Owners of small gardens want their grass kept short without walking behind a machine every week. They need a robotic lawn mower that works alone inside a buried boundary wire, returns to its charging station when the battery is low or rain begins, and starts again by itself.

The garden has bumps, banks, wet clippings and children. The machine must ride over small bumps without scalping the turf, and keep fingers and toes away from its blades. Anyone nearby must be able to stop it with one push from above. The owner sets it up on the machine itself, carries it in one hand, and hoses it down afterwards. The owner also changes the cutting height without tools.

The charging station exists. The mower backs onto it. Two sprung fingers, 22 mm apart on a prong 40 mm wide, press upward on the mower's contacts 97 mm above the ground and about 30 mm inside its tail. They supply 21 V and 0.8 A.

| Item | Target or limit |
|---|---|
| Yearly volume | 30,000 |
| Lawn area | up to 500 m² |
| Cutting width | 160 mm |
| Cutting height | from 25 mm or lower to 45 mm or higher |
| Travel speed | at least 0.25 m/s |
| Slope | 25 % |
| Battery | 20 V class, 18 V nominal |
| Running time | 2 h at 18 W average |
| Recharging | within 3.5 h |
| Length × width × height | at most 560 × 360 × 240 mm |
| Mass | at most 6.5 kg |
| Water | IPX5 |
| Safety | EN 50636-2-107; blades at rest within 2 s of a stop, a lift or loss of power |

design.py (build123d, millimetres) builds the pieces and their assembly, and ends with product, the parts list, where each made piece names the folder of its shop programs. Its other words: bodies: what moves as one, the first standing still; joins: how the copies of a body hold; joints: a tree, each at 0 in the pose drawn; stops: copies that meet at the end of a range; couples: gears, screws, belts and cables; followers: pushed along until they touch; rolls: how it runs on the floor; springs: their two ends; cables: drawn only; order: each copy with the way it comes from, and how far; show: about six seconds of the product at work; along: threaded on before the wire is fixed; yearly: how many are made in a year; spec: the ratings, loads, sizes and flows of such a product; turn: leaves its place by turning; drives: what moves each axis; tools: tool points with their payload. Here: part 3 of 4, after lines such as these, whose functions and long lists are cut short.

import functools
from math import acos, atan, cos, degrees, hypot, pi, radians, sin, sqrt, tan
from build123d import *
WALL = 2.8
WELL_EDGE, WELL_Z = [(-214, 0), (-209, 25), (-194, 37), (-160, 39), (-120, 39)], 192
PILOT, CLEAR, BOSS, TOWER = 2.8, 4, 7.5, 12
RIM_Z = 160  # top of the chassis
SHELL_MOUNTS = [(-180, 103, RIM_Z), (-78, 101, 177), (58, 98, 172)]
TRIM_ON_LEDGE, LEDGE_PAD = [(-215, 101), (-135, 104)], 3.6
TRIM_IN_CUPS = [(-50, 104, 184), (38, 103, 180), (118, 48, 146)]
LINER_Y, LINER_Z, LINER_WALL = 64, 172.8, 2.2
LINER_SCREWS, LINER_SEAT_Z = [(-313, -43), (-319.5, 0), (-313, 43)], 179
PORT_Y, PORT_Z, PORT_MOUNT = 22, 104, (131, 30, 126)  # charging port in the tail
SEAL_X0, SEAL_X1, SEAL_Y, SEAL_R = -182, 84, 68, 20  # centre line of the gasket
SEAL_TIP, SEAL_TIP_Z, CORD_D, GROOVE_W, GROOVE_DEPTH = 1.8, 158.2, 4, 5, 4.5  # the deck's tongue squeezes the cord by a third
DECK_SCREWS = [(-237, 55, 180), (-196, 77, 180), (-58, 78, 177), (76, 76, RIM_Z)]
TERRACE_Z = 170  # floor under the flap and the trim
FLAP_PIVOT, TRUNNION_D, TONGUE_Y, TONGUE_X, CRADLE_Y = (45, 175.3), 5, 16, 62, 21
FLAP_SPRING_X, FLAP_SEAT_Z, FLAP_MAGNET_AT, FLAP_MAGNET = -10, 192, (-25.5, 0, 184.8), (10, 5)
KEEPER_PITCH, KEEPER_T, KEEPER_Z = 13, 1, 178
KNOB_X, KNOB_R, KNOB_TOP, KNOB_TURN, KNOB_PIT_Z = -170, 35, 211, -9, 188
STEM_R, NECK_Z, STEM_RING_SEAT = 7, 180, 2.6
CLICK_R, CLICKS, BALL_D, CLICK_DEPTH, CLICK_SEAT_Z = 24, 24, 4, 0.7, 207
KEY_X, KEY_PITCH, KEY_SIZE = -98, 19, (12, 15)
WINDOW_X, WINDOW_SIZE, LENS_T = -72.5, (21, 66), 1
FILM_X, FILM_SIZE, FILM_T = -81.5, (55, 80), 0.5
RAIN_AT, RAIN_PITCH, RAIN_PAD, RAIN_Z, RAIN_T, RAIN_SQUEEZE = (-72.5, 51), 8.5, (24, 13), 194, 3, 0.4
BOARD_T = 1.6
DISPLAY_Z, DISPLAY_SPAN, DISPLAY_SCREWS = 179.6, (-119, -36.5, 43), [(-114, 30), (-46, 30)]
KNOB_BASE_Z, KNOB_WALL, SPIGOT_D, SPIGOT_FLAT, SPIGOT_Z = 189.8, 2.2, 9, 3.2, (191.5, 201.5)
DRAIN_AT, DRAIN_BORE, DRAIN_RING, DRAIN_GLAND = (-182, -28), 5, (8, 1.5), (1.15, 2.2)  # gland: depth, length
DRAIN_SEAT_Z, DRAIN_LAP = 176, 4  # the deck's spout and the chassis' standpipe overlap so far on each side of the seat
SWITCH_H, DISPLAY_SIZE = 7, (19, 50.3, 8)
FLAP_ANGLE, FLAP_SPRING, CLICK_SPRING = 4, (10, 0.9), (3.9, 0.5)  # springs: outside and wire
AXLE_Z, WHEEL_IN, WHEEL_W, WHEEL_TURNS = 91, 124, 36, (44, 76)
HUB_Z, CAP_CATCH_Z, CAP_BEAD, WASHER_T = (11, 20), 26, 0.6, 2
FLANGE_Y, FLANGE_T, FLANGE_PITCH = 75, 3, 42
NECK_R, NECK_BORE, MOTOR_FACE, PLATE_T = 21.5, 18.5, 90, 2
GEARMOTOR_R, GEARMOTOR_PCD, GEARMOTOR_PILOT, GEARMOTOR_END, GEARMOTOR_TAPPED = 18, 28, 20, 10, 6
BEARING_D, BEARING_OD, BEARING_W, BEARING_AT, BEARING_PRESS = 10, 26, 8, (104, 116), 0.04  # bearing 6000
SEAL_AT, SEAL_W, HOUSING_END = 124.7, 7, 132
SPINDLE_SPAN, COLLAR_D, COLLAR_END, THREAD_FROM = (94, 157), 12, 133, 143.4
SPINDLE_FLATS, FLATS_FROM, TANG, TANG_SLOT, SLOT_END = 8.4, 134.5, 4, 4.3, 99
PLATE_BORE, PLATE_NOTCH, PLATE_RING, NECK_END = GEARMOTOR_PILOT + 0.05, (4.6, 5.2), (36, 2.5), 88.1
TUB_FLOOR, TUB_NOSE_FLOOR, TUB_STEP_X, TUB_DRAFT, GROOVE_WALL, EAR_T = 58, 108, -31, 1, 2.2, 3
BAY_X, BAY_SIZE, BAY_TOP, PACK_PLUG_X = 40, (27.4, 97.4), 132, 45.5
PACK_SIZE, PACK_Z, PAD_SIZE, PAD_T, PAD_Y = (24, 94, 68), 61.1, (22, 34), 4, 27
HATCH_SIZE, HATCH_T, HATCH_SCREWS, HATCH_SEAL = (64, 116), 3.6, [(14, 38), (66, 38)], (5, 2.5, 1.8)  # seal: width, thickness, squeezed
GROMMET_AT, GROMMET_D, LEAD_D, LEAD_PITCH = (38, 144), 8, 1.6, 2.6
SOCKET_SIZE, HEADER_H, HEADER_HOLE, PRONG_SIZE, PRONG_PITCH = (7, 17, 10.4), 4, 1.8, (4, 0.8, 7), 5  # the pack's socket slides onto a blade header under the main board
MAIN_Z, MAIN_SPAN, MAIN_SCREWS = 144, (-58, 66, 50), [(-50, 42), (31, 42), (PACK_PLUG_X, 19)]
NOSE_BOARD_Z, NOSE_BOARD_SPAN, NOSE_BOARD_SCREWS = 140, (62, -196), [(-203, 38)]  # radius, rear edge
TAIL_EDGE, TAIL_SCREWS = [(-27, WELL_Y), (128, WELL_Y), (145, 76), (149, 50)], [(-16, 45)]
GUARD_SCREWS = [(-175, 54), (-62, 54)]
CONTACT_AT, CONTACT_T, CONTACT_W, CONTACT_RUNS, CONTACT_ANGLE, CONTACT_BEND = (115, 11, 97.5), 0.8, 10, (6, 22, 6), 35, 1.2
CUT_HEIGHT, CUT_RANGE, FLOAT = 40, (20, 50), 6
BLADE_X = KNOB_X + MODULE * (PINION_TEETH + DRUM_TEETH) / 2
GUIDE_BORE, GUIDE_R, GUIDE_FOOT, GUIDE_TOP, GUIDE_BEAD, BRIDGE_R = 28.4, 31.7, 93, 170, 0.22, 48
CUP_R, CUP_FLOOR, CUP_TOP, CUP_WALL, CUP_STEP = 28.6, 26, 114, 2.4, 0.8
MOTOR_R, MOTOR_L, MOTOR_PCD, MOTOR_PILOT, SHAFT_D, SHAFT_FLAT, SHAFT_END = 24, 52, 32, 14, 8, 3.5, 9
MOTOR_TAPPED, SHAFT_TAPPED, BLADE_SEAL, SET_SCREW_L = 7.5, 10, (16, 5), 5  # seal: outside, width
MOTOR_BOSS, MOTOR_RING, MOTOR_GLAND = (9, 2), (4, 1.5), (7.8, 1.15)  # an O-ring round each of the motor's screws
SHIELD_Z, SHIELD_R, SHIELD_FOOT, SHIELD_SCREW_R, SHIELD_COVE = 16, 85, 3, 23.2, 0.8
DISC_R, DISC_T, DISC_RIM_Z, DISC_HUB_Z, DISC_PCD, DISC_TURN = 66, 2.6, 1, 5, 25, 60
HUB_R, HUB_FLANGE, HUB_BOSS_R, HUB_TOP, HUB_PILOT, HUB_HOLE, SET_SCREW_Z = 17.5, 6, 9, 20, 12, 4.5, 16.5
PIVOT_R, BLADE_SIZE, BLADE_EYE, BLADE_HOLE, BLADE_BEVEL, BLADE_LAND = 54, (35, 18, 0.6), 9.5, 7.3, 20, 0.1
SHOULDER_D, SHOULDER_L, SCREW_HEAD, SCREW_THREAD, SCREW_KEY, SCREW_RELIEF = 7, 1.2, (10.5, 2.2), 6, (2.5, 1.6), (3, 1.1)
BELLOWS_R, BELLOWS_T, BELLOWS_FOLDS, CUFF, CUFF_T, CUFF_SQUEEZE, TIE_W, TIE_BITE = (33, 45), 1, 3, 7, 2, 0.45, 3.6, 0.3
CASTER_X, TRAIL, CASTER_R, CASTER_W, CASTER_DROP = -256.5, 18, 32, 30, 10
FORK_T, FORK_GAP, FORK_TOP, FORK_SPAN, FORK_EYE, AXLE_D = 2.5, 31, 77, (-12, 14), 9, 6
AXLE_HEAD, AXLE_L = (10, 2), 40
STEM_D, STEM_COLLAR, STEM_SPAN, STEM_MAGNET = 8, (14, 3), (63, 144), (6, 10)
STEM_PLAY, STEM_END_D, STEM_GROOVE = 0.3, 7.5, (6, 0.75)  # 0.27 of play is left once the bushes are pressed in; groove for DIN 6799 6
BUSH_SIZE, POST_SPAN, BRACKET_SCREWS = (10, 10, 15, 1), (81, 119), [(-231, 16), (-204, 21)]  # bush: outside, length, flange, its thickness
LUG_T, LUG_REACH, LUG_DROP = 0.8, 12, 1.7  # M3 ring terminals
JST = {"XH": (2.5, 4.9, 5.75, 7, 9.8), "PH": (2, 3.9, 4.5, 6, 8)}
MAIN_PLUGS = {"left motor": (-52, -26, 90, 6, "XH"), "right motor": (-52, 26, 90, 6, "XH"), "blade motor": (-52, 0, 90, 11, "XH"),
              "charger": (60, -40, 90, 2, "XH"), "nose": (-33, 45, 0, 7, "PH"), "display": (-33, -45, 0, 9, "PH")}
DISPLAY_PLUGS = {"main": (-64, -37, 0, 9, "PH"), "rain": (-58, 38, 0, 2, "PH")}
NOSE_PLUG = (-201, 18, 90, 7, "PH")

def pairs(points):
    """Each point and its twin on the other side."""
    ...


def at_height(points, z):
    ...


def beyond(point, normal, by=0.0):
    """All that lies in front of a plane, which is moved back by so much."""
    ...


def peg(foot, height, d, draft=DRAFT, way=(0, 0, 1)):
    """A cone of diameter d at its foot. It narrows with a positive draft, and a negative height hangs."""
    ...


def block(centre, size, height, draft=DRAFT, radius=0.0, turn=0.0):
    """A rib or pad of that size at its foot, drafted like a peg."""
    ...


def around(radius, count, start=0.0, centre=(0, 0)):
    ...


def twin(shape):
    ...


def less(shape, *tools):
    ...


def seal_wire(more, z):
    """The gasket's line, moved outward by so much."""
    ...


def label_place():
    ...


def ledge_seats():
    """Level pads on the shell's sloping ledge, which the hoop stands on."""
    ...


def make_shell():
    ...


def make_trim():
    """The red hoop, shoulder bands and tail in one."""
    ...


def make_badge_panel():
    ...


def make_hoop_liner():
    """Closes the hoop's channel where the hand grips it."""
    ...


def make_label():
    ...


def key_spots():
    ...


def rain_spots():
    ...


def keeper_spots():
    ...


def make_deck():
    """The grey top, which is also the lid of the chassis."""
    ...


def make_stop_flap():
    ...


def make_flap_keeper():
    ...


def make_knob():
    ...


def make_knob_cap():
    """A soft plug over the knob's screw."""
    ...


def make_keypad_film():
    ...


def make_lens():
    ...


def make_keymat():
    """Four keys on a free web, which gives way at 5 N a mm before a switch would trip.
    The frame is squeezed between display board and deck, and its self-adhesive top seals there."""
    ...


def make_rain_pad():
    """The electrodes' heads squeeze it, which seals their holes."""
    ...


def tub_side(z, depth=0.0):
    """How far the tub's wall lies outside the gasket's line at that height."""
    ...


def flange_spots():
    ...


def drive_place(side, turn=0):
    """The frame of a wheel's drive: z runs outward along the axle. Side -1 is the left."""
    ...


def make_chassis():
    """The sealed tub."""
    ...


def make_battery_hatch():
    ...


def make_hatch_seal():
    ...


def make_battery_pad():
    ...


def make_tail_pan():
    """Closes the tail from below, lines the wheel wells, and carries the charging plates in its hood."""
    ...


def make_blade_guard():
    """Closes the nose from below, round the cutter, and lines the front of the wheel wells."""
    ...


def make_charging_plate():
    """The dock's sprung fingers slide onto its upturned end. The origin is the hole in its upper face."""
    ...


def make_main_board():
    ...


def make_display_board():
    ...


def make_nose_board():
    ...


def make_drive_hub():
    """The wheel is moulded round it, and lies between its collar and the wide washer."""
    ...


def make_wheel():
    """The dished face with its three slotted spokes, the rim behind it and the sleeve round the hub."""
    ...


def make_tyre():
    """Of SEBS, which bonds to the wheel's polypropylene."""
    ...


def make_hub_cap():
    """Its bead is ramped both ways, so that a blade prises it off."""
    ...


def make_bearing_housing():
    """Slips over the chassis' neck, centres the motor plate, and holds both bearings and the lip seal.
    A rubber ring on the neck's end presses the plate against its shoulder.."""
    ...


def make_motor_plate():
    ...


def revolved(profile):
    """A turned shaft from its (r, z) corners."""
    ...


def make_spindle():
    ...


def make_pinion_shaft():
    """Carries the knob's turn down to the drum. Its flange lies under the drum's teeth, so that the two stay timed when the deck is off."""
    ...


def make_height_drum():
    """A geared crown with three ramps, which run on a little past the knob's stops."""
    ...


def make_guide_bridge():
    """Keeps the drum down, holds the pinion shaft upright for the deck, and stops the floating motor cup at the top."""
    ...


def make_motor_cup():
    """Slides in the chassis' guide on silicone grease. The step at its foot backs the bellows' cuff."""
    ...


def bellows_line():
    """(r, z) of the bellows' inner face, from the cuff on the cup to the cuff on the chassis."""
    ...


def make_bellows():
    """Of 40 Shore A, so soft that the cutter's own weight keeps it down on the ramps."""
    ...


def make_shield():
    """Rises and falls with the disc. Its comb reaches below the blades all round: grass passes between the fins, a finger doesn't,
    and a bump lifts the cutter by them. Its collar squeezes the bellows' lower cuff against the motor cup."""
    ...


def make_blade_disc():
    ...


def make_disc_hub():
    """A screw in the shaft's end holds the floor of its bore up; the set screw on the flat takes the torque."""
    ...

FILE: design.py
def make_blade():
    """Ground on both long edges; the origin is its pivot."""
    length, width, thickness = BLADE_SIZE
    bevel = (thickness - BLADE_LAND) / tan(radians(BLADE_BEVEL))
    with BuildPart() as blade:
        with BuildSketch(Plane.YZ.offset(-BLADE_EYE)):
            Polygon((-width / 2, 0), (width / 2, 0), (width / 2, BLADE_LAND), (width / 2 - bevel, thickness),
                    (bevel - width / 2, thickness), (-width / 2, BLADE_LAND), align=None)
        extrude(amount=length)
        Hole(BLADE_HOLE / 2, 2)
    return blade.part


def rolled_blank(d, pitch):
    """Radius of a shank before its thread is rolled."""
    return round(d - 0.65 * pitch, 2) / 2


def blade_screw_profile(shank=2.0):
    """(r, z) with the shoulder's face at 0 and the thread above it."""
    head, low = SCREW_HEAD[0] / 2, -SHOULDER_L - SCREW_HEAD[1]
    return [(head - 1, low), (head, low + 1), (head, -SHOULDER_L), (SHOULDER_D / 2, -SHOULDER_L), (SHOULDER_D / 2, 0),
            (shank, 0), (shank, SCREW_THREAD - 0.4), (1.5, SCREW_THREAD)]


def make_blade_screw():
    with BuildPart() as screw:
        add(revolved(blade_screw_profile()))
        with BuildSketch(Plane.XY.offset(-SHOULDER_L - SCREW_HEAD[1])):
            RegularPolygon(SCREW_KEY[0] / 2, 6, major_radius=False)
        extrude(amount=SCREW_KEY[1], mode=Mode.SUBTRACT)
        with BuildSketch():  # thread relief
            Circle(SHOULDER_D / 2)
            Circle(SCREW_RELIEF[0] / 2, mode=Mode.SUBTRACT)
        extrude(amount=SCREW_RELIEF[1], mode=Mode.SUBTRACT)
    return screw.part


# ---------------------------------------------------------------- caster
def make_caster_bracket():
    """The origin is on the swivel axis, on the ground."""
    (low, high), seat, under = POST_SPAN, BUSH_SIZE[0] / 2, TUB_NOSE_FLOOR - EAR_T
    screws = [(x - CASTER_X, y) for x, y in pairs(BRACKET_SCREWS)]
    rib = less(block((31, 5, under), (54, 2.2), -23), beyond((8, 0, under - 21), (0.4, 0, -1)))
    with BuildPart() as bracket:
        with BuildSketch(Plane.XY.offset(under)):
            with Locations((0, 0)):
                Circle(10)
            with Locations(*screws):
                Circle(8)
            make_hull()
        extrude(amount=EAR_T)
        add(revolved([(7.7, low), (8.1, under), (8.1, TUB_NOSE_FLOOR), (7.9, high)]))
        add(twin(rib))
        add(revolved([(seat + 0.4, low), (seat, low + 0.4), (seat, high - 0.4), (seat + 0.4, high)]), mode=Mode.SUBTRACT)
        with Locations(*at_height(screws, TUB_NOSE_FLOOR)):
            Hole(CLEAR / 2, EAR_T)
    return bracket.part


def stem_clip_z():
    return POST_SPAN[1] + BUSH_SIZE[3] + CASTER_DROP


def stem_profile(shank=4.0):
    """(r, z) from the M8 end to the floor of the magnet's pocket."""
    (foot, top), collar, pocket = STEM_SPAN, FORK_TOP + STEM_COLLAR[1], STEM_MAGNET[0] / 2 + 0.05
    neck, r, end, step = STEM_D / 2 - 0.025, (STEM_D - STEM_PLAY) / 2, STEM_END_D / 2, stem_clip_z() - 2
    return [(3.1, foot), (shank, foot + 0.9), (shank, FORK_TOP - 1.65), (rolled_blank(8, 1.25), FORK_TOP - 1.6),
            (neck, FORK_TOP - 1), (neck, FORK_TOP), (STEM_COLLAR[0] / 2, FORK_TOP),
            (STEM_COLLAR[0] / 2, collar), (r, collar), (r, step - 0.5), (end, step), (end, top - 0.2), (end - 0.2, top),
            (pocket, top), (pocket, top - STEM_MAGNET[1])]


def make_caster_stem():
    with BuildPart() as stem:
        add(revolved(stem_profile()))
        with BuildSketch(Plane.XY.offset(stem_clip_z())):  # groove for the clip
            Circle(STEM_D)
            Circle(STEM_GROOVE[0] / 2, mode=Mode.SUBTRACT)
        extrude(amount=STEM_GROOVE[1], mode=Mode.SUBTRACT)
    return stem.part


def fork_leg(drop):
    """One leg's outline, (x, distance down from the top), below a straight part of that length."""
    eye = Vector(TRAIL, FORK_TOP - CASTER_R)
    return [(FORK_SPAN[0], drop), (eye.X - FORK_EYE, eye.Y + FORK_EYE * 0.7), (eye.X + FORK_EYE, eye.Y + FORK_EYE * 0.7),
            (eye.X + FORK_EYE, eye.Y - FORK_EYE), (FORK_SPAN[1], drop)]


def make_caster_fork():
    half, leg = FORK_GAP / 2 + FORK_T, fork_leg(4 * FORK_T)
    with BuildPart() as fork:
        with BuildSketch(Plane.YZ):
            with Locations((0, FORK_TOP)):
                RectangleRounded(2 * half, 2 * FORK_TOP, 2 * FORK_T, align=(Align.CENTER, Align.MAX))
            with Locations((0, FORK_TOP - FORK_T)):
                RectangleRounded(FORK_GAP, 2 * FORK_TOP, FORK_T, align=(Align.CENTER, Align.MAX), mode=Mode.SUBTRACT)
        extrude(amount=40, both=True)
        with BuildSketch(Plane.XZ) as side:
            Polygon(*[(x, FORK_TOP - down) for x, down in [(FORK_SPAN[0], -1), *leg, (FORK_SPAN[1], -1)]], align=None)
            fillet(side.vertices().group_by(Axis.Y)[0], 4)
            with Locations((TRAIL, CASTER_R)):
                Circle(AXLE_D / 2 + 0.1, mode=Mode.SUBTRACT)
        extrude(amount=half + 1, both=True, mode=Mode.INTERSECT)
        with Locations((0, 0, FORK_TOP)):
            Hole(STEM_D / 2 + 0.1, FORK_T)
    return fork.part


def make_caster_wheel():
    half, bore, web, edge = CASTER_W / 2, AXLE_D / 2 + 0.1, 1.2, CASTER_R - 1.4
    with BuildPart() as wheel:
        with BuildSketch(Plane.XZ):
            with BuildLine():
                ThreePointArc((edge, 3 - half), (CASTER_R, 0), (edge, half - 3))
                side = [(edge, half - 3), (edge - 0.7, half - 2), (edge - 1.7, half - 2), (edge - 1.9, web), (6.2, web), (6, half), (bore + 0.15, half)]
                Polyline(*side, (bore, 0), *[(r, -z) for r, z in side[::-1]])
            make_face()
        revolve(axis=Axis.Z)
        for way in (-1, 1):
            with PolarLocations(0, 6):
                add(block((17.5, 0, way * web), (24, 1.6), way * (half - 5)))
    return wheel.part


def axle_groove():
    return FORK_GAP + 2 * FORK_T + 0.3


def axle_profile():
    """(r, z) with the head's bearing face at 0; the groove for the clip is rolled."""
    head, r = AXLE_HEAD[0] / 2, AXLE_D / 2
    return [(head - 0.6, -AXLE_HEAD[1]), (head, 0.6 - AXLE_HEAD[1]), (head, 0), (r, 0), (r, AXLE_L - 0.6), (r - 0.6, AXLE_L)]


def make_caster_axle():
    with BuildPart() as axle:
        add(revolved(axle_profile()))
        with BuildSketch(Plane.XY.offset(axle_groove())):
            Circle(AXLE_D)
            Circle(2.5, mode=Mode.SUBTRACT)
        extrude(amount=0.75, mode=Mode.SUBTRACT)
    return axle.part


# ---------------------------------------------------------------- springs
def make_ring(bore, outside, height):
    """A washer, or a coil spring at its fitted length."""
    with BuildPart() as ring:
        with BuildSketch():
            Circle(outside / 2)
            Circle(bore / 2, mode=Mode.SUBTRACT)
        extrude(amount=height)
    return ring.part

def make_bearing_ring(bore, outside):
    with BuildPart() as ring:
        add(make_ring(bore, outside, BEARING_W))
        chamfer(ring.edges().filter_by(GeomType.CIRCLE), 0.3)
    return ring.part


def ball_z():
    return KNOB_PIT_Z - CLICK_DEPTH + BALL_D / 2


def click_spring_z():
    """Where the spring's bore meets the ball."""
    return round(ball_z() + sqrt((BALL_D / 2) ** 2 - (CLICK_SPRING[0] / 2 - CLICK_SPRING[1]) ** 2), 1)


def make_click_spring():
    return make_ring(CLICK_SPRING[0] - 2 * CLICK_SPRING[1], CLICK_SPRING[0], CLICK_SEAT_Z - click_spring_z())


def make_flap_spring():
    return make_ring(FLAP_SPRING[0] - 2 * FLAP_SPRING[1], FLAP_SPRING[0], FLAP_SEAT_Z - TERRACE_Z)


# ---------------------------------------------------------------- standard parts
def make_pan_screw(d, length):
    """Cross-recessed: ISO 7045 for M3 and M4, thread-forming for 2.9 and 3.5."""
    head, height, crown, tip, point = {3: (5.6, 2.4, 3.2, 0.36, 2.3), 4: (8, 3.1, 4.9, 0.48, 3.1), 2.9: (5.5, 2.4, 3.6, 2.3, 0.6),
                                       3.5: (6.6, 2.9, 4.5, 2.8, 0.7)}[d]
    with BuildPart() as screw:
        add(revolved([(point / 2, -length), (d / 2, tip - length), (d / 2, 0), (head / 2, 0), (head / 2, 0.5 * height),
                      (0.44 * head, 0.78 * height), (crown / 2, height)]))
        for plane in (Plane.XZ, Plane.YZ):
            with BuildSketch(plane):
                Polygon((-0.48 * d, height), (0, 0.25 * height), (0.48 * d, height), align=None)
            extrude(amount=0.11 * d, both=True, mode=Mode.SUBTRACT)
    return screw.part


def make_set_screw():
    """ISO 4026 M4x5."""
    with BuildPart() as screw:
        add(revolved([(1.55, -SET_SCREW_L), (2, 0.5 - SET_SCREW_L), (2, 0)]))
        with BuildSketch():
            RegularPolygon(1, 6, major_radius=False)
        extrude(amount=-2, mode=Mode.SUBTRACT)
    return screw.part


def make_nut(d, flats, height, collar=0.0):
    with BuildPart() as nut:
        with BuildSketch():
            RegularPolygon(flats / 2, 6, major_radius=False)
        extrude(amount=height)
        add(revolved([(flats / 2, 0), (0.6 * flats, 0.08 * flats), (0.6 * flats, height - 0.08 * flats), (flats / 2, height)]), mode=Mode.INTERSECT)
        if collar:
            add(revolved([(0.47 * flats, height), (0.4 * flats, height + collar)]))
        Hole(d / 2, 20)
    return nut.part


def make_e_clip(groove, outside, thickness):
    """DIN 6799, open toward +x."""
    with BuildPart() as clip:
        with BuildSketch():
            Circle(outside / 2)
            Circle(groove / 2, mode=Mode.SUBTRACT)
            Polygon((0, 0.42 * groove), (groove / 2, 0.42 * groove), (outside / 2, 0.55 * groove), (outside / 2, -0.55 * groove),
                    (groove / 2, -0.42 * groove), (0, -0.42 * groove), align=None, mode=Mode.SUBTRACT)
        extrude(amount=thickness)
    return clip.part


def make_circlip():
    """DIN 471, 10 x 1."""
    with BuildPart() as clip:
        with BuildSketch():
            with Locations((-0.3, 0)):
                Circle(6.3)
            with Locations((6.2, 0)):
                RectangleRounded(3.6, 7, 1.5)
            Circle(BEARING_D / 2 - 0.2, mode=Mode.SUBTRACT)
            Rectangle(10, 0.8, align=(Align.MIN, Align.CENTER), mode=Mode.SUBTRACT)
            with Locations((6.4, -1.9), (6.4, 1.9)):
                Circle(0.75, mode=Mode.SUBTRACT)
        extrude(amount=1)
    return clip.part


def make_o_ring(bore, cord=2):
    with BuildPart() as ring:
        Torus((bore + cord) / 2, cord / 2)
    return ring.part


def make_magnet(d, height):
    return revolved([(d / 2 - 0.15, 0), (d / 2, 0.2), (d / 2, height - 0.2), (d / 2 - 0.15, height)])


def make_ball():
    with BuildPart() as ball:
        Sphere(BALL_D / 2)
    return ball.part


def make_insert():
    with BuildPart() as insert:
        Cylinder(2.5, 6, align=(Align.CENTER, Align.CENTER, Align.MAX))
        Hole(2)
    return insert.part


def make_lip_seal(shaft, outside, width):
    """DIN 3760; its open side is at z = 0; its rubber coat is oversize, and its lip is drawn a little into the shaft."""
    r, rim = shaft / 2, outside / 2 + 0.1
    with BuildPart() as seal:
        with BuildSketch(Plane.XZ):
            Polygon((rim - 0.3, 0), (rim, 0.6), (rim, width), (r + 0.3, width), (r + 0.7, width - 1.5), (r - 0.2, 1.8),
                    (r + 0.7, 0.8), (r + 1.9, 0.8), (r + 1.9, width - 1.4),
                    (rim - 1.3, width - 1.4), (rim - 1.3, 0), align=None)
        revolve(axis=Axis.Z)
    return seal.part


def make_bush():
    """It is sold oversize for a reamed hole. Its flange lies under z = 0."""
    outside, (length, flange, thickness) = BUSH_SIZE[0] + 0.08, BUSH_SIZE[1:]
    with BuildPart() as bush:
        add(revolved([(flange / 2, -thickness), (flange / 2, 0), (outside / 2, 0), (outside / 2, length - thickness - 0.5),
                      (outside / 2 - 0.3, length - thickness)]))
        add(revolved([(STEM_D / 2 + 0.4, -thickness), (STEM_D / 2 + 0.02, 0.4 - thickness), (STEM_D / 2 + 0.02, length)]), mode=Mode.SUBTRACT)
    return bush.part


def make_gasket():
    path = seal_wire(0, 0)
    with BuildPart() as cord:
        with BuildSketch(Plane(path @ 0, z_dir=path % 0)):
            Circle(CORD_D / 2)
        sweep(path=path)
    return cord.part


def make_cable_tie(radius):
    with BuildPart() as tie:
        with BuildSketch():
            Circle(radius + 1)
            with Locations((radius + 2.2, 0)):
                RectangleRounded(4, 5, 0.8)
            Circle(radius, mode=Mode.SUBTRACT)
        extrude(amount=TIE_W)
    return tie.part


def make_grommet():
    """It is squeezed into an 8 mm hole; the wall's outer face is at z = 0."""
    r = GROMMET_D / 2 + 0.4
    with BuildPart() as grommet:
        add(revolved([(r - 0.8, -WALL - 2), (r + 0.6, -WALL), (r, -WALL), (r, 0), (r + 2, 0), (r + 2, 1.2), (r, 2)]))
        with GridLocations(0, LEAD_PITCH, 1, 2):
            Hole(LEAD_D / 2, 10)
    return grommet.part


def make_vent():
    """It is squeezed into its hole like the grommet."""
    r = GROMMET_D / 2 + 0.4
    with BuildPart() as vent:
        add(revolved([(r - 0.8, -WALL - 2), (r + 0.6, -WALL), (r, -WALL), (r, 0), (r + 2, 0), (r + 2, 3), (r + 1, 4)]))
        add(peg((0, 0, 1), -8, 4, 0), mode=Mode.SUBTRACT)
    return vent.part


# ---------------------------------------------------------------- bought units
def gearmotor_spots():
    return around(GEARMOTOR_PCD / 2, 4, 45)


def make_gearmotor():
    """Encoder cap, motor and three planetary stages."""
    r, end, face, pilot_r = GEARMOTOR_R, GEARMOTOR_END, MOTOR_FACE, GEARMOTOR_PILOT / 2
    with BuildPart() as case:
        add(revolved([(r - 2, end), (r - 1, end + 1), (r - 1, end + 9), (r - 0.3, end + 9), (r - 0.3, face - 39),
                      (r - 1.5, face - 39), (r - 1.5, face - 38), (r, face - 38), (r, face),
                      (pilot_r, face), (pilot_r, face + PLATE_T)]))
        with Locations(*at_height(gearmotor_spots(), face)):
            Hole(1.5, GEARMOTOR_TAPPED)
        with Locations((0, 0, face + PLATE_T)):
            Hole(SHAFT_D / 2 + 0.03, 14)
    return case.part


def make_gearmotor_shaft():
    with BuildPart() as shaft:
        add(revolved([(SHAFT_D / 2, MOTOR_FACE - 11.9), (SHAFT_D / 2, SLOT_END - 1), (SHAFT_D / 2 - 0.5, SLOT_END - 0.5)]))
        with Locations(*[(0, way * (TANG / 2 + 2), SPINDLE_SPAN[0] - 0.4) for way in (-1, 1)]):
            Box(10, 4, 10, align=(Align.CENTER, Align.CENTER, Align.MIN), mode=Mode.SUBTRACT)
    return shaft.part


def motor_spots():
    return around(MOTOR_PCD / 2, 4, 45)


def make_blade_motor():
    """Two end bells on the stator's pack."""
    r, face = MOTOR_R, CUP_FLOOR + CUP_WALL
    top = face + MOTOR_L
    with BuildPart() as case:
        add(revolved([(MOTOR_PILOT / 2, face - 2), (MOTOR_PILOT / 2, face), (r - 0.6, face), (r, face + 0.6), (r, face + 12),
                      (r - 0.5, face + 12), (r - 0.5, top - 14), (r, top - 14),
                      (r, top - 1.5), (r - 1.5, top)]))
        with Locations(*at_height(motor_spots(), face)):
            Hole(2, MOTOR_TAPPED)
        with Locations((0, 0, face)):
            Hole(SHAFT_D / 2 + 0.03, MOTOR_L - 6)
    return case.part


def make_blade_rotor():
    with BuildPart() as rotor:
        add(revolved([(SHAFT_D / 2 - 0.5, SHAFT_END), (SHAFT_D / 2, SHAFT_END + 0.5), (SHAFT_D / 2, CUP_FLOOR + CUP_WALL + MOTOR_L - 6.1)]))
        with Locations((SHAFT_FLAT, 0, SHAFT_END)):
            Box(2, SHAFT_D, HUB_TOP - SHAFT_END - 0.5, align=(Align.MIN, Align.CENTER, Align.MIN), mode=Mode.SUBTRACT)
        with Locations((0, 0, SHAFT_END)):  # M4
            Hole(2, SHAFT_TAPPED)
    return rotor.part


def make_battery():
    """Five 18650 cells in a row and their protection board, in a shrunk sleeve. The socket on top stands off centre, so that the pack goes in one way only."""
    thick, wide, high = PACK_SIZE
    cell, socket = wide / 5, (PACK_PLUG_X - BAY_X, 0, high)
    with BuildPart() as pack:
        with BuildSketch():
            with Locations(((cell - thick) / 2, 0)):
                with GridLocations(0, cell, 1, 5):
                    Circle(cell / 2)
                Rectangle(cell - 4, wide - cell)
            with Locations((thick / 2, 0)):
                RectangleRounded(10, wide - cell, 1.5, align=(Align.MAX, Align.CENTER))
        extrude(amount=high)
        with Locations(socket):
            Box(*SOCKET_SIZE, align=(Align.CENTER, Align.CENTER, Align.MIN))
        fillet(pack.edges().filter_by(Axis.Z).group_by(Axis.Z)[-1], 1.2)
        chamfer(pack.edges().group_by(Axis.Z)[-1], 1)
        with Locations(Vector(socket) + Vector(0, 0, SOCKET_SIZE[2])):
            with GridLocations(0, PRONG_PITCH, 1, 3):
                Box(PRONG_SIZE[0] + 0.6, PRONG_SIZE[1], PRONG_SIZE[2] + 1, align=(Align.CENTER, Align.CENTER, Align.MAX), mode=Mode.SUBTRACT)
    return pack.part


def make_battery_header():
    """It hangs under z = 0, with three pointed blades: plus, thermistor, minus."""
    with BuildPart() as header:
        Box(*SOCKET_SIZE[:2], HEADER_H, align=(Align.CENTER, Align.CENTER, Align.MAX))
        with Locations((0, 0, -HEADER_H)):
            with GridLocations(0, PRONG_PITCH, 1, 3):
                Box(*PRONG_SIZE, align=(Align.CENTER, Align.CENTER, Align.MAX))
        chamfer(header.edges().group_by(Axis.Z)[0], 0.3)
        with GridLocations(0, PRONG_PITCH, 1, 3):  # solder pins
            Cylinder(HEADER_HOLE / 2 - 0.15, BOARD_T + 1, align=(Align.CENTER, Align.CENTER, Align.MIN))
    return header.part


def make_connector(ways, series):
    """A JST header with its keyed plug in it."""
    pitch, ends, width, height, mated = JST[series]
    length = pitch * (ways - 1)
    with BuildPart() as connector:
        Box(length + ends, width, height, align=(Align.CENTER, Align.CENTER, Align.MIN))
        with Locations((0, 0, height)):
            Box(length + ends - 1.7, width - 1.65, mated - height, align=(Align.CENTER, Align.CENTER, Align.MIN))
        with Locations(*[(way * length / 2, -width / 2, 2.5) for way in (-1, 1)]):  # the plug's keys
            Box(1, 1.7, mated - 2.5, align=(Align.CENTER, Align.CENTER, Align.MIN))
    return connector.part


def make_ring_terminal():
    """It lies under z = 0, with its barrel toward +x."""
    with BuildPart() as terminal:
        with BuildSketch():
            Circle(2.8)
            Rectangle(7, 2.6, align=(Align.MIN, Align.CENTER))
            Circle(1.6, mode=Mode.SUBTRACT)
        extrude(amount=-LUG_T)
        with BuildSketch(Plane.YZ.offset(LUG_REACH)):
            with Locations((0, -LUG_DROP)):
                Circle(1.6)
        extrude(amount=-6)
    return terminal.part


def make_key_switch():
    with BuildPart() as switch:
        Box(6, 6, 3.5, align=(Align.CENTER, Align.CENTER, Align.MIN))
        Cylinder(1.75, SWITCH_H, align=(Align.CENTER, Align.CENTER, Align.MIN))
    return switch.part


def make_display():
    with BuildPart() as display:
        Box(*DISPLAY_SIZE, align=(Align.CENTER, Align.CENTER, Align.MIN))
    return display.part


# ---------------------------------------------------------------- where things go
BODY = Location((0, 0, 0), (0, 0, 90))
FLIP = Location((0, 0, 0), (180, 0, 0))


def at(point, turn=0):
    return BODY * Location(point, (0, 0, turn))


def lift(z):
    return Location((0, 0, z))


def from_below(points, through, frame=BODY):
    """Screws driven upward through so much material, into what begins at these points."""
    return [frame * Location((x, y, z - through)) * FLIP for x, y, z in points]


def from_above(points, through, frame=BODY):
    return [frame * Location((x, y, z + through)) for x, y, z in points]


def connector_on(plug, z, side=Location()):
    """A connector on a board's face at z; side FLIP hangs it underneath."""
    return at((plug[0], plug[1], z), plug[2]) * side * make_connector(*plug[3:])


def wall_place(side):
    """On the outside of the tub's wall, where the grommet or the vent sits."""
    return BODY * Location((GROMMET_AT[0], side * (SEAL_Y + tub_side(GROMMET_AT[1])), GROMMET_AT[1]), (-90 * side, 0, 0))


SIDES = (-1, 1)
DRIVES = [BODY * drive_place(side) for side in SIDES]
AXLES = [BODY * drive_place(side, turn) for side, turn in zip(SIDES, WHEEL_TURNS)]
CLICK_AT = around(CLICK_R, 1, KNOB_TURN, (KNOB_X, 0))[0]
CUTTER, ROTOR = at((BLADE_X, 0, CUT_HEIGHT)), at((BLADE_X, 0, CUT_HEIGHT), DISC_TURN)
PIVOT_SPOTS = at_height(around(PIVOT_R, 3, DISC_TURN, (BLADE_X, 0)), CUT_HEIGHT)
PIVOTS = [at(p, DISC_TURN + 120 * k) for k, p in enumerate(PIVOT_SPOTS)]
CASTER = at((CASTER_X, 0, 0))
CASTER_AXLE = CASTER * Location((TRAIL, 0, CASTER_R), (-90, 0, 0))
BOARD_SEATS = at_height(pairs(MAIN_SCREWS), MAIN_Z) + at_height(pairs(NOSE_BOARD_SCREWS), NOSE_BOARD_Z)
RAIN_UNDER = RAIN_Z - WALL
CONTACT_UNDER = CONTACT_AT[2] - CONTACT_T

if __name__ == "__main__":
    screw, short_screw, small_screw = make_pan_screw(3.5, 13), make_pan_screw(3.5, 9.5), make_pan_screw(2.9, 9.5)
    m3x6, m3x12, m4x8, m4x10 = make_pan_screw(3, 6), make_pan_screw(3, 12), make_pan_screw(4, 8), make_pan_screw(4, 10)
    drive_hub, plate_ring = make_drive_hub(), make_o_ring(*PLATE_RING)
    lock_nut, m3_nut, slinger, washer = make_nut(8, 13, 6.8, 2.4), make_nut(3, 5.5, 2.4, 1.6), make_ring(10.5, 20, 2), make_ring(8.4, 24, WASHER_T)
    insert, bush, terminal, switch, motor_ring = make_insert(), make_bush(), make_ring_terminal(), make_key_switch(), make_o_ring(*MOTOR_RING)
    outer_ring, inner_ring, circlip = make_bearing_ring(15.3, BEARING_OD), make_bearing_ring(BEARING_D, 15.1), make_circlip()
    spindle, spindle_seal, neck_ring = make_spindle(), make_lip_seal(COLLAR_D, BEARING_OD, SEAL_W), make_o_ring(2 * NECK_R)
    gearmotor, gearmotor_shaft, motor_plate, housing = make_gearmotor(), make_gearmotor_shaft(), make_motor_plate(), make_bearing_housing()
    wheel, tyre, hub_cap, blade, blade_screw = make_wheel(), make_tyre(), make_hub_cap(), make_blade(), make_blade_screw()
    keeper, charging_plate, battery_pad = make_flap_keeper(), make_charging_plate(), make_battery_pad()
    main_plugs = {name: connector_on(plug, MAIN_Z + BOARD_T) for name, plug in MAIN_PLUGS.items()}
    assembly = Compound(children=[
        BODY * make_chassis(),  # Chassis-1
        BODY * make_shell(),  # Shell-1
        BODY * make_trim(),  # Trim-1
        BODY * make_deck(),  # Deck-1
        BODY * make_badge_panel(),  # Badge panel-1
        BODY * make_hoop_liner(),  # Hoop liner-1
        BODY * label_place() * make_label(),  # Label-1
        BODY * lift(RIM_Z - GROOVE_DEPTH + CORD_D / 2) * make_gasket(),  # Gasket-1
        *[place * screw for place in from_below(pairs(DECK_SCREWS), EAR_T)],  # Deck screw
        *[place * screw for place in from_below(pairs(SHELL_MOUNTS), EAR_T)],  # Shell screw
        *[place * screw for place in from_below(ledge_seats(), LEDGE_PAD) + from_below(pairs(TRIM_IN_CUPS), WALL)],  # Trim screw
        *[place * screw for place in from_below(at_height(LINER_SCREWS, LINER_SEAT_Z), LINER_WALL)],  # Liner screw

        BODY * make_stop_flap(),  # Stop flap-1
        at(FLAP_MAGNET_AT) * Location((-FLAP_MAGNET[1] / 2, 0, 0), (0, 90, 0)) * make_magnet(*FLAP_MAGNET),  # Flap magnet-1
        at((FLAP_SPRING_X, 0, TERRACE_Z)) * make_flap_spring(),  # Flap spring-1
        *[at(p) * keeper for p in pairs([(FLAP_PIVOT[0], CRADLE_Y, KEEPER_Z)])],  # Flap keeper
        *[place * small_screw for place in from_above(at_height(keeper_spots(), KEEPER_Z), KEEPER_T)],  # Keeper screw
        at((KNOB_X, 0, 0), KNOB_TURN) * make_knob(),  # Knob-1
        at((KNOB_X, 0, 0)) * make_pinion_shaft(),  # Pinion shaft-1
        at((KNOB_X, 0, SPIGOT_Z[1] + KNOB_WALL)) * screw,  # Knob screw-1
        at((KNOB_X, 0, 0)) * make_knob_cap(),  # Knob cap-1
        at((*DRAIN_AT, DRAIN_SEAT_Z + DRAIN_GLAND[1] / 2)) * make_o_ring(*DRAIN_RING),  # Drain O-ring-1
        at((KNOB_X, 0, NECK_Z + STEM_RING_SEAT / 2)) * make_o_ring(2 * STEM_R),  # Stem O-ring-1
        at((*CLICK_AT, ball_z())) * make_ball(),  # Click ball-1
        at((*CLICK_AT, click_spring_z())) * make_click_spring(),  # Click spring-1
        BODY * lift(WELL_Z) * make_keypad_film(),  # Keypad film-1
        at((WINDOW_X, 0, WELL_Z + FILM_T - LENS_T)) * make_lens(),  # Lens-1
        at((KEY_X, 0, DISPLAY_Z + BOARD_T)) * make_keymat(),  # Keymat-1
        BODY * lift(DISPLAY_Z) * make_display_board(),  # Display board-1
        *[at(p) * switch for p in at_height(key_spots(), DISPLAY_Z + BOARD_T)],  # Key switch
        at((WINDOW_X, 0, DISPLAY_Z + BOARD_T)) * make_display(),  # Display-1
        *[place * small_screw for place in from_below(at_height(pairs(DISPLAY_SCREWS), DISPLAY_Z), 0)],  # Display screw
        at((*RAIN_AT, RAIN_Z)) * make_rain_pad(),  # Rain pad-1
        *[place * m3x12 for place in from_above(at_height(rain_spots(), RAIN_Z), RAIN_T - RAIN_SQUEEZE)],  # Rain electrode
        *[at((x, y, RAIN_UNDER), turn) * terminal for (x, y), turn in zip(rain_spots(), (180, 0))],  # Rain terminal
        *[place * m3_nut for place in from_below(at_height(rain_spots(), RAIN_UNDER), LUG_T)],  # Electrode nut

        BODY * lift(MAIN_Z) * make_main_board(),  # Main board-1
        BODY * lift(NOSE_BOARD_Z) * make_nose_board(),  # Nose board-1
        *[place * small_screw for place in from_above(BOARD_SEATS, BOARD_T)],  # Board screw
        *[main_plugs[name] for name in ("left motor", "right motor")],  # Wheel connector
        main_plugs["blade motor"],  # Blade connector-1
        main_plugs["charger"],  # Charger connector-1
        main_plugs["nose"],  # Nose connector-1
        connector_on(NOSE_PLUG, NOSE_BOARD_Z + BOARD_T),  # Nose connector-2
        main_plugs["display"],  # Display connector-1
        connector_on(DISPLAY_PLUGS["main"], DISPLAY_Z, FLIP),  # Display connector-2
        connector_on(DISPLAY_PLUGS["rain"], DISPLAY_Z, FLIP),  # Rain connector-1
        at((PACK_PLUG_X, 0, MAIN_Z)) * make_battery_header(),  # Battery connector-1
        at((BAY_X, 0, PACK_Z)) * make_battery(),  # Battery-1
        *[at(p) * battery_pad for p in pairs([(BAY_X, PAD_Y, PACK_Z + PACK_SIZE[2])])],  # Battery pad
        at((BAY_X, 0, TUB_FLOOR)) * make_battery_hatch(),  # Battery hatch-1
        at((BAY_X, 0, TUB_FLOOR - HATCH_SEAL[2])) * make_hatch_seal(),  # Hatch seal-1
        *[place * screw for place in from_below(at_height(pairs(HATCH_SCREWS), TUB_FLOOR), HATCH_T)],  # Hatch screw
        wall_place(-1) * make_grommet(),  # Grommet-1
        wall_place(1) * make_vent(),  # Vent-1
        BODY * make_blade_guard(),  # Blade guard-1
        *[place * screw for place in from_below(at_height(pairs(GUARD_SCREWS), TUB_NOSE_FLOOR), EAR_T)],  # Guard screw
        BODY * make_tail_pan(),  # Tail pan-1
        *[place * screw for place in from_below(pairs([PORT_MOUNT]) + at_height(pairs(TAIL_SCREWS), TUB_FLOOR), EAR_T)],  # Pan screw
        *[at(p) * charging_plate for p in pairs([CONTACT_AT])],  # Charging plate
        *[at((x, y, CONTACT_UNDER), 180) * terminal for x, y, _ in pairs([CONTACT_AT])],  # Charging terminal
        *[place * small_screw for place in from_below(pairs([CONTACT_AT]), CONTACT_T + LUG_T)],  # Terminal screw

        *[place * gearmotor for place in DRIVES],  # Gearmotor
        *[place * gearmotor_shaft for place in AXLES],  # Gearmotor shaft
        *[place * lift(MOTOR_FACE) * motor_plate for place in DRIVES],  # Motor plate
        *[place * Location(p) * m3x6 for place in DRIVES for p in at_height(gearmotor_spots(), MOTOR_FACE + PLATE_T)],  # Gearmotor screw
        *[place * lift((NECK_END + MOTOR_FACE) / 2) * plate_ring for place in DRIVES],  # Plate ring
        *[place * housing for place in DRIVES],  # Bearing housing
        *[place * lift(FLANGE_Y + 1.8) * neck_ring for place in DRIVES],  # Neck O-ring
        *[place * Location(p) * screw for place in DRIVES for p in at_height(flange_spots(), FLANGE_Y + FLANGE_T)],  # Housing screw
        *[place * lift(y) * outer_ring for place in DRIVES for y in BEARING_AT],  # Bearing outer ring
        *[place * lift(y) * inner_ring for place in DRIVES for y in BEARING_AT],  # Bearing inner ring
        *[place * lift(SEAL_AT) * spindle_seal for place in DRIVES],  # Spindle seal
        *[place * spindle for place in AXLES],  # Spindle
        *[place * lift(BEARING_AT[0] - 1) * circlip for place in AXLES],  # Circlip
        *[place * lift(COLLAR_END) * slinger for place in AXLES],  # Slinger
        *[place * lift(WHEEL_IN) * drive_hub for place in AXLES],  # Drive hub
        *[place * lift(WHEEL_IN) * wheel for place in AXLES],  # Wheel
        *[place * lift(WHEEL_IN) * tyre for place in AXLES],  # Tyre
        *[place * lift(WHEEL_IN + HUB_Z[1]) * washer for place in AXLES],  # Wheel washer
        *[place * lift(WHEEL_IN + HUB_Z[1] + WASHER_T) * lock_nut for place in AXLES],  # Wheel nut
        *[place * lift(WHEEL_IN) * hub_cap for place in AXLES],  # Hub cap

        at((BLADE_X, 0, 0)) * make_height_drum(),  # Height drum-1
        at((BLADE_X, 0, GUIDE_TOP)) * make_guide_bridge(),  # Guide bridge-1
        *[place * screw for place in from_above(at_height(around(BRIDGE_R, 3, 0, (BLADE_X, 0)), GUIDE_TOP), WALL)],  # Bridge screw
        CUTTER * make_motor_cup(),  # Motor cup-1
        CUTTER * make_blade_motor(),  # Blade motor-1
        ROTOR * make_blade_rotor(),  # Blade rotor-1
        *[CUTTER * Location(p) * motor_ring for p in at_height(motor_spots(), CUP_FLOOR + CUP_WALL - MOTOR_GLAND[1] / 2)],  # Motor O-ring
        *[place * m4x10 for place in from_below(at_height(motor_spots(), CUP_FLOOR), MOTOR_BOSS[1], CUTTER)],  # Motor screw
        CUTTER * lift(CUP_FLOOR) * FLIP * make_lip_seal(SHAFT_D, *BLADE_SEAL),  # Blade seal-1
        at((BLADE_X, 0, 0)) * make_bellows(),  # Bellows-1
        at((BLADE_X, 0, TUB_NOSE_FLOOR - (CUFF + TIE_W) / 2)) * make_cable_tie(bellows_line()[-1][0] + CUFF_T - TIE_BITE),  # Cable tie-1
        CUTTER * make_shield(),  # Shield-1
        *[place * short_screw for place in from_below(at_height(around(SHIELD_SCREW_R, 3), SHIELD_Z), 0, CUTTER)],  # Shield screw
        ROTOR * make_disc_hub(),  # Disc hub-1
        ROTOR * Location((SHAFT_FLAT + SET_SCREW_L, 0, SET_SCREW_Z), (0, 90, 0)) * make_set_screw(),  # Set screw-1
        ROTOR * lift(DISC_HUB_Z) * FLIP * make_pan_screw(4, 12),  # End screw-1
        ROTOR * make_blade_disc(),  # Blade disc-1
        *[place * m4x8 for place in from_below(at_height(around(DISC_PCD / 2, 3, 60), DISC_HUB_Z), 0, ROTOR)],  # Disc screw
        *[place * lift(DISC_RIM_Z) * FLIP * insert for place in PIVOTS],  # Insert
        *[place * blade for place in PIVOTS],  # Blade
        *[place * lift(DISC_RIM_Z) * blade_screw for place in PIVOTS],  # Blade screw

        CASTER * make_caster_bracket(),  # Caster bracket-1
        *[place * screw for place in from_below(at_height(pairs(BRACKET_SCREWS), TUB_NOSE_FLOOR), EAR_T)],  # Bracket screw
        *[CASTER * place * bush for place in (lift(POST_SPAN[0]), lift(POST_SPAN[1]) * FLIP)],  # Bush
        CASTER * make_caster_stem(),  # Caster stem-1
        CASTER * lift(STEM_SPAN[1] - STEM_MAGNET[1]) * make_magnet(*STEM_MAGNET),  # Lift magnet-1
        CASTER * lift(stem_clip_z()) * make_e_clip(STEM_GROOVE[0], 12, 0.7),  # Stem clip-1
        CASTER * make_caster_fork(),  # Caster fork-1
        CASTER * lift(FORK_TOP - FORK_T) * FLIP * lock_nut,  # Fork nut-1
        CASTER_AXLE * make_caster_wheel(),  # Caster wheel-1
        CASTER_AXLE * lift(-FORK_GAP / 2 - FORK_T) * make_caster_axle(),  # Caster axle-1
        CASTER_AXLE * lift(axle_groove() - FORK_GAP / 2 - FORK_T) * make_e_clip(5, 11, 0.7),  # Axle clip-1
    ])


# ---------------------------------------------------------------- the product
def world(point):
    """A point or direction of the body's frame, in the product's."""
    return [round(v, 3) + 0 for v in (-point[1], point[0], point[2])]


def joint(name, kind, on, moves, point, axis, **words):
    return {"name": name, "type": kind, "on": on, "moves": moves, "at": world(point), "axis": world(axis), **words}


def spring(copy, one, start, other, end):
    return {"copy": copy, "from": [one, world(start)], "to": [other, world(end)]}


def made(name, material, finish=None, **words):
    return {name: {"folder": name.lower().replace(" ", "_"), "material": material, **({"finish": finish} if finish else {}), **words}}


def bought(what, *names, **words):
    return {name: {"bought": what, **words} for name in names}


def copies(name, last, first=1):
    return [f"{name}-{k}" for k in range(first, last + 1)]


def put(what, way=None, travel=0, **words):
    return {"put": [what] if isinstance(what, str) else what, **({"from": world(way), "travel": travel} if way else {}), **words}


def tapped(d, pitch, spots, z0, z1):
    return [{"male": False, "d": d, "pitch": pitch, "from": [x, y, z0], "to": [x, y, z1]} for x, y in spots]


def cable(d, finish, *points):
    """A cable through (x, y, z) on the frame, or (x, y, z, body); it runs straight out of its ends."""
    spots = [Vector(p[:3]) for p in points]
    legs = [(b - a).normalized() for a, b in zip(spots, spots[1:])]
    ways = [legs[0], legs[0]] + [(a + b).normalized() for a, b in zip(legs[1:-2], legs[2:-1])] + [legs[-1], legs[-1]]
    return {"d": d, "finish": finish, "through": [[p[3] if len(p) > 3 else "frame", world(p), world(tuple(way))] for p, way in zip(points, ways)]}


def out_of(plug, z, way=1, pin=0):
    """The first two points of a cable that leaves a connector on a board's face at z; pin -1 or 1: one lead of a pair."""
    x, y, turn, _, series = plug
    aside = Vector(pin * JST[series][0] / 2, 0).rotate(Axis.Z, turn)
    return [(x + aside.X, y + aside.Y, z + way * (JST[series][-1] + more)) for more in (0, 1)]


UP, DOWN, LEFT, RIGHT, AHEAD = (0, 0, 1), (0, 0, -1), (0, -1, 0), (0, 1, 0), (-1, 0, 0)
GREY, RED, BLACK = "#57565a plastic", "#ee3b32 plastic", "#2f2f32 plastic"
MAIN_TOP, MOTOR_TOP = MAIN_Z + BOARD_T, CUT_HEIGHT + CUP_FLOOR + CUP_WALL + MOTOR_L
GEARMOTOR = "planetary gear motor 36 mm, 18 V 10 W, 139:1, 30 rpm, 1.2 N m, 1.8 A peak, with Hall encoder"
BLADE_MOTOR = "brushless motor 48 mm, 18 V 40 W, 3200 rpm, 0.12 N m, with Hall sensors and two ball bearings"
MAIN_CONNECTORS = [*copies("Wheel connector", 2), "Blade connector-1", "Charger connector-1", "Nose connector-1", "Display connector-1"]


def drive_steps(n, side):
    out, back = (0, side, 0), (0, -side, 0)
    bearing = lambda k: [f"Bearing outer ring-{k}", f"Bearing inner ring-{k}"]
    return [{"group": f"motor {n}", "steps": [put([f"Gearmotor-{n}", f"Gearmotor shaft-{n}"]), put(f"Motor plate-{n}", out, 20),
                                              put(copies("Gearmotor screw", 4 * n, 4 * n - 3), out, 20), put(f"Plate ring-{n}", back, 85)]},
            put(f"@motor {n}", out, 100),
            # The outer bearing is pressed up to the spindle's collar by its inner ring, and into the housing by its outer ring.
            # The inner bearing follows under a ram that bears on both rings, with the spindle's end and the housing on a stepped anvil.
            {"group": f"spindle {n}", "steps": [put(f"Spindle-{n}"), put(bearing(2 * n), back, 35)]},
            {"group": f"hub {n}", "steps": [put(f"Bearing housing-{n}"), put(f"@spindle {n}", out, 45), put(bearing(2 * n - 1), back, 45),
                                            put(f"Circlip-{n}", back, 35), put(f"Spindle seal-{n}", out, 40), put(f"Neck O-ring-{n}", back, 10)]},
            put(f"@hub {n}", out, 40), put(copies("Housing screw", 4 * n, 4 * n - 3), out, 30)]


def wheel_steps(n, side):
    out = (0, side, 0)
    return [put(f"Slinger-{n}", out, 35),
            # The wheel is injection-moulded over its hub, and the tyre over the wheel
            {"group": f"wheel {n}", "steps": [put(f"Drive hub-{n}"), put(f"Wheel-{n}", out, 25), put(f"Tyre-{n}", in_place="poured")]},
            put(f"@wheel {n}", out, 50),
            put(f"Wheel washer-{n}", out, 25), put(f"Wheel nut-{n}", out, 25), put(f"Hub cap-{n}", out, 25)]


def motor_cable(name, side):
    x, y, *_ = MAIN_PLUGS[name]
    return cable(4, "black rubber", *out_of(MAIN_PLUGS[name], MAIN_TOP), (x - 13, y, 169.4), (x - 26, y, 156),
                 (x - 26, y, 139), (x - 11, y, 124), (-30, y / 2, 128), (-14, 5 * side, 124),
                 (-5, -3 * side, 111), (-4, side * (GEARMOTOR_END - 1), AXLE_Z + 8), (-4, side * GEARMOTOR_END, AXLE_Z + 8))

product = {
    "name": "Robotic lawn mower", "yearly": 30000,
    "pieces": {
        **made("Shell", "ABS", GREY), **made("Deck", "ABS", GREY), **made("Trim", "ASA", RED),
        **made("Hoop liner", "ASA", RED), **made("Badge panel", "ABS", GREY),
        **made("Label", "PET", BLACK, flexible=True),  # cut flat; it takes the nose's curve only as it is stuck on
        **made("Stop flap", "ASA", RED),
        **made("Flap keeper", "stainless steel 304"), **made("Flap spring", "stainless steel 304"),
        **made("Knob", "ABS", BLACK), **made("Knob cap", "TPU", BLACK),
        **made("Pinion shaft", "acetal (POM)", "white plastic"), **made("Click spring", "stainless steel 304"),
        **made("Keypad film", "PET", "#46464a plastic"), **made("Lens", "PC", "#4d3f44 plastic"),
        **made("Keymat", "TPU", "#5c5c60 plastic"), **made("Rain pad", "TPU", BLACK),
        **made("Chassis", "PP-GF30", BLACK), **made("Battery hatch", "PP-GF30", BLACK), **made("Hatch seal", "foam"), **made("Battery pad", "foam"),
        **made("Blade guard", "PP-GF30", BLACK), **made("Tail pan", "PP-GF30", BLACK), **made("Charging plate", "brass C260", "nickel"),
        **made("Main board", "FR4"), **made("Display board", "FR4"), **made("Nose board", "FR4"),
        **made("Wheel", "PP-GF30", "#454548 plastic"), **made("Tyre", "TPE", "#3d3c3e plastic"), **made("Hub cap", "PP", "#454548 plastic"),
        **made("Drive hub", "aluminium A380"), **made("Bearing housing", "PBT-GF30", BLACK), **made("Motor plate", "galvanised steel DX51D"),
        **made("Spindle", "stainless steel 303",
               threads=[{"male": True, "d": 8, "pitch": 1.25, "from": [0, 0, SPINDLE_SPAN[1]], "to": [0, 0, THREAD_FROM + 2]}]),
        **made("Height drum", "acetal (POM)", "white plastic"), **made("Guide bridge", "PP-GF30", BLACK),
        **made("Motor cup", "PBT-GF30", BLACK), **made("Bellows", "rubber EPDM"),
        **made("Shield", "PP-GF30", BLACK), **made("Blade disc", "PA6-GF30", BLACK),
        **made("Disc hub", "aluminium 6061-T6"), **made("Blade", "stainless steel 420"),
        **made("Blade screw", "stainless steel 304",
               threads=[{"male": True, "d": 4, "pitch": 0.7, "from": [0, 0, SCREW_THREAD], "to": [0, 0, SCREW_RELIEF[1]]}]),
        **made("Caster bracket", "PA6-GF30", BLACK), **made("Caster stem", "stainless steel 304"), **made("Caster fork", "galvanised steel DX51D"),
        **made("Caster wheel", "PP", BLACK), **made("Caster axle", "stainless steel 304"),
        **bought("TAPPING 3.5x13", "Deck screw", "Shell screw", "Trim screw", "Liner screw", "Knob screw", "Hatch screw",
                 "Guard screw", "Pan screw", "Housing screw", "Bridge screw", "Bracket screw", material="stainless steel 304"),
        **bought("TAPPING 3.5x9.5", "Shield screw", material="stainless steel 304"),
        **bought("TAPPING 2.9x9.5", "Display screw", "Board screw", "Keeper screw", "Terminal screw", material="stainless steel 304"),
        **bought("ISO7045 M3x12", "Rain electrode", material="stainless steel 304"), **bought("ISO10511 M3", "Electrode nut"),
        # These five kinds and the blade screws go in with medium thread-locking compound, which is not listed as a join
        **bought("ISO7045 M3x6", "Gearmotor screw"), **bought("ISO7045 M4x10", "Motor screw", material="stainless steel 304"),
        **bought("ISO7045 M4x8", "Disc screw", material="stainless steel 304"), **bought("ISO4026 M4x5", "Set screw", material="stainless steel 304"),
        **bought("ISO7045 M4x12", "End screw", material="stainless steel 304"),
        **bought("ISO7040 M8", "Wheel nut", "Fork nut", material="stainless steel 304"),
        **bought("large washer ISO 7093 for M8, 8.4 x 24 x 2", "Wheel washer", material="stainless steel 304"),
        **bought("ISO7089 M10", "Slinger", material="stainless steel 304"),
        **bought("DIN6799 6", "Stem clip", material="stainless spring steel 301"),
        **bought("DIN6799 5", "Axle clip", material="stainless spring steel 301"),
        **bought("retaining clip for a shaft, DIN 471 10 x 1", "Circlip", material="spring steel", finish="blackened steel", flexible=True),
        **bought("INSERT M4x6", "Insert"),
        **bought("sealed ball bearing 6000-2RS, 10 x 26 x 8", "Bearing outer ring", "Bearing inner ring", material="bearing steel 100Cr6"),
        **bought("BALL 4", "Click ball", material="stainless steel 316"), **bought("MAGNET 10x5", "Flap magnet"), **bought("MAGNET 6x10", "Lift magnet"),
        **bought("ORING 43x2", "Neck O-ring", material="rubber NBR"), **bought("ORING 14x2", "Stem O-ring", material="rubber NBR"),
        **bought("ORING 4x1.5", "Motor O-ring", material="rubber NBR"), **bought("ORING 8x1.5", "Drain O-ring", material="rubber NBR"),
        **bought("ORING 36x2.5", "Plate ring", material="rubber NBR"),
        **bought("lip seal DIN 3760 12 x 26 x 7", "Spindle seal", material="rubber NBR", grams=6),
        **bought("lip seal DIN 3760 8 x 16 x 5", "Blade seal", material="rubber NBR", grams=2),
        **bought("closed-cell silicone sponge cord 4 mm, joined into a ring", "Gasket", material="foam", finish="white plastic"),
        **bought("flanged plain bush 8 x 10 x 10", "Bush", material="acetal (POM)", finish="grey plastic"),
        **bought("cable tie 3.6 x 250", "Cable tie", material="PA6", finish=BLACK, flexible=True),
        **bought("sealing grommet for an 8 mm hole and two 1.6 mm leads", "Grommet", material="rubber EPDM"),
        **bought("snap-in vent plug with PTFE membrane for an 8 mm hole", "Vent", material="TPE", finish=BLACK),
        **bought(GEARMOTOR, "Gearmotor", material="steel", finish="zinc steel", grams=385,
                 threads=tapped(3, 0.5, gearmotor_spots(), MOTOR_FACE, MOTOR_FACE - GEARMOTOR_TAPPED)),
        **bought(GEARMOTOR, "Gearmotor shaft", material="steel"),
        **bought(BLADE_MOTOR, "Blade motor", material="steel", finish="aluminium", grams=420,
                 threads=tapped(4, 0.7, motor_spots(), CUP_FLOOR + CUP_WALL, CUP_FLOOR + CUP_WALL + MOTOR_TAPPED)),
        **bought(BLADE_MOTOR, "Blade rotor", material="steel", threads=tapped(4, 0.7, [(0, 0)], SHAFT_END, SHAFT_END + SHAFT_TAPPED)),
        **bought("lithium-ion battery pack 18 V (20 V charged) 2.5 Ah, 5 x 18650, with protection board, thermistor and blade socket",
                 "Battery", material="PVC", finish="blue plastic", grams=280),
        **{name: {"bought": f"JST {series} {ways}-way header with keyed plug, {3 if series == 'XH' else 2} A a pin", "material": "PA6", "finish": "white plastic"}
           for name, (*_, ways, series) in (("Wheel connector", MAIN_PLUGS["left motor"]), ("Blade connector", MAIN_PLUGS["blade motor"]),
                                            ("Charger connector", MAIN_PLUGS["charger"]), ("Nose connector", NOSE_PLUG),
                                            ("Display connector", MAIN_PLUGS["display"]), ("Rain connector", DISPLAY_PLUGS["rain"]))},
        **bought("battery blade header, 3-way, 5 mm pitch, 15 A a blade", "Battery connector", material="PA6", finish=BLACK, grams=2),
        **bought("crimp ring terminal M3", "Rain terminal", "Charging terminal", material="copper", finish="tin"),
        **bought("tact switch 6 x 6 x 7, 24 V 50 mA", "Key switch", material="PA6", finish=BLACK, grams=0.4),
        **bought("four-digit LED display CC56-12SRWA, 2 V 10 mA a segment", "Display", material="PC", finish=BLACK, grams=8)},
    "bodies": {
        "frame": ["Chassis-1"],
        **{f"{name} wheel": [f"{piece}-{n}" for piece in ("Spindle", "Gearmotor shaft", "Circlip", "Slinger", "Drive hub", "Wheel", "Tyre",
                                                          "Wheel washer", "Wheel nut", "Hub cap")]
           + copies("Bearing inner ring", 2 * n, 2 * n - 1) for n, name in ((1, "left"), (2, "right"))},
        "knob": ["Knob-1", "Pinion shaft-1", "Knob cap-1", "Knob screw-1", "Click spring-1"], "ball": ["Click ball-1"], "drum": ["Height drum-1"],
        "cutter": ["Motor cup-1", "Blade motor-1", "Blade seal-1", "Shield-1", *copies("Motor O-ring", 4), *copies("Motor screw", 4),
                   *copies("Shield screw", 3)],
        "disc": ["Blade rotor-1", "Disc hub-1", "Set screw-1", "End screw-1", "Blade disc-1",
                 *copies("Disc screw", 3), *copies("Insert", 3), *copies("Blade screw", 3)],
        **{f"blade {n}": [f"Blade-{n}"] for n in (1, 2, 3)},
        "fork": ["Caster stem-1", "Lift magnet-1", "Stem clip-1", "Caster fork-1", "Fork nut-1", "Caster axle-1", "Axle clip-1"],
        "caster wheel": ["Caster wheel-1"],
        "flap": ["Stop flap-1", "Flap magnet-1"]},
    "joins": [
        ["Badge panel-1", "Trim-1", "glue"], ["Label-1", "Shell-1", "glue"], ["Keypad film-1", "Deck-1", "glue"], ["Lens-1", "Deck-1", "glue"],
        ["Keymat-1", "Deck-1", "glue"], ["Knob cap-1", "Knob-1", "press"],
        ["Flap magnet-1", "Stop flap-1", "glue"], ["Lift magnet-1", "Caster stem-1", "glue"], *[[pad, "Battery-1", "glue"] for pad in copies("Battery pad", 2)],
        ["Grommet-1", "Chassis-1", "snap"], ["Vent-1", "Chassis-1", "snap"], ["Blade seal-1", "Motor cup-1", "press"],
        ["Cable tie-1", "Bellows-1", "clamp"], ["Bellows-1", "Chassis-1", "clamp"],
        *[[bush, "Caster bracket-1", "press"] for bush in copies("Bush", 2)],
        *[[insert, "Blade disc-1", "press"] for insert in copies("Insert", 3)],  # knurled, and set hot
        *[join for n in (1, 2) for join in ([f"Wheel-{n}", f"Drive hub-{n}", "overmould"], [f"Tyre-{n}", f"Wheel-{n}", "overmould"],
                                            [f"Hub cap-{n}", f"Wheel-{n}", "snap"], [f"Spindle seal-{n}", f"Bearing housing-{n}", "press"],
                                            [f"Circlip-{n}", f"Spindle-{n}", "clamp"])],
        *[join for k, n in zip((1, 2, 3, 4), (1, 1, 2, 2))
          for join in ([f"Bearing outer ring-{k}", f"Bearing housing-{n}", "press"], [f"Bearing inner ring-{k}", f"Spindle-{n}", "press"])],
        *[[part, "Main board-1", "solder"] for part in (*MAIN_CONNECTORS, "Battery connector-1")],
        *[[part, "Display board-1", "solder"] for part in (*copies("Key switch", 4), "Display-1", "Display connector-2", "Rain connector-1")],
        ["Nose connector-2", "Nose board-1", "solder"]],
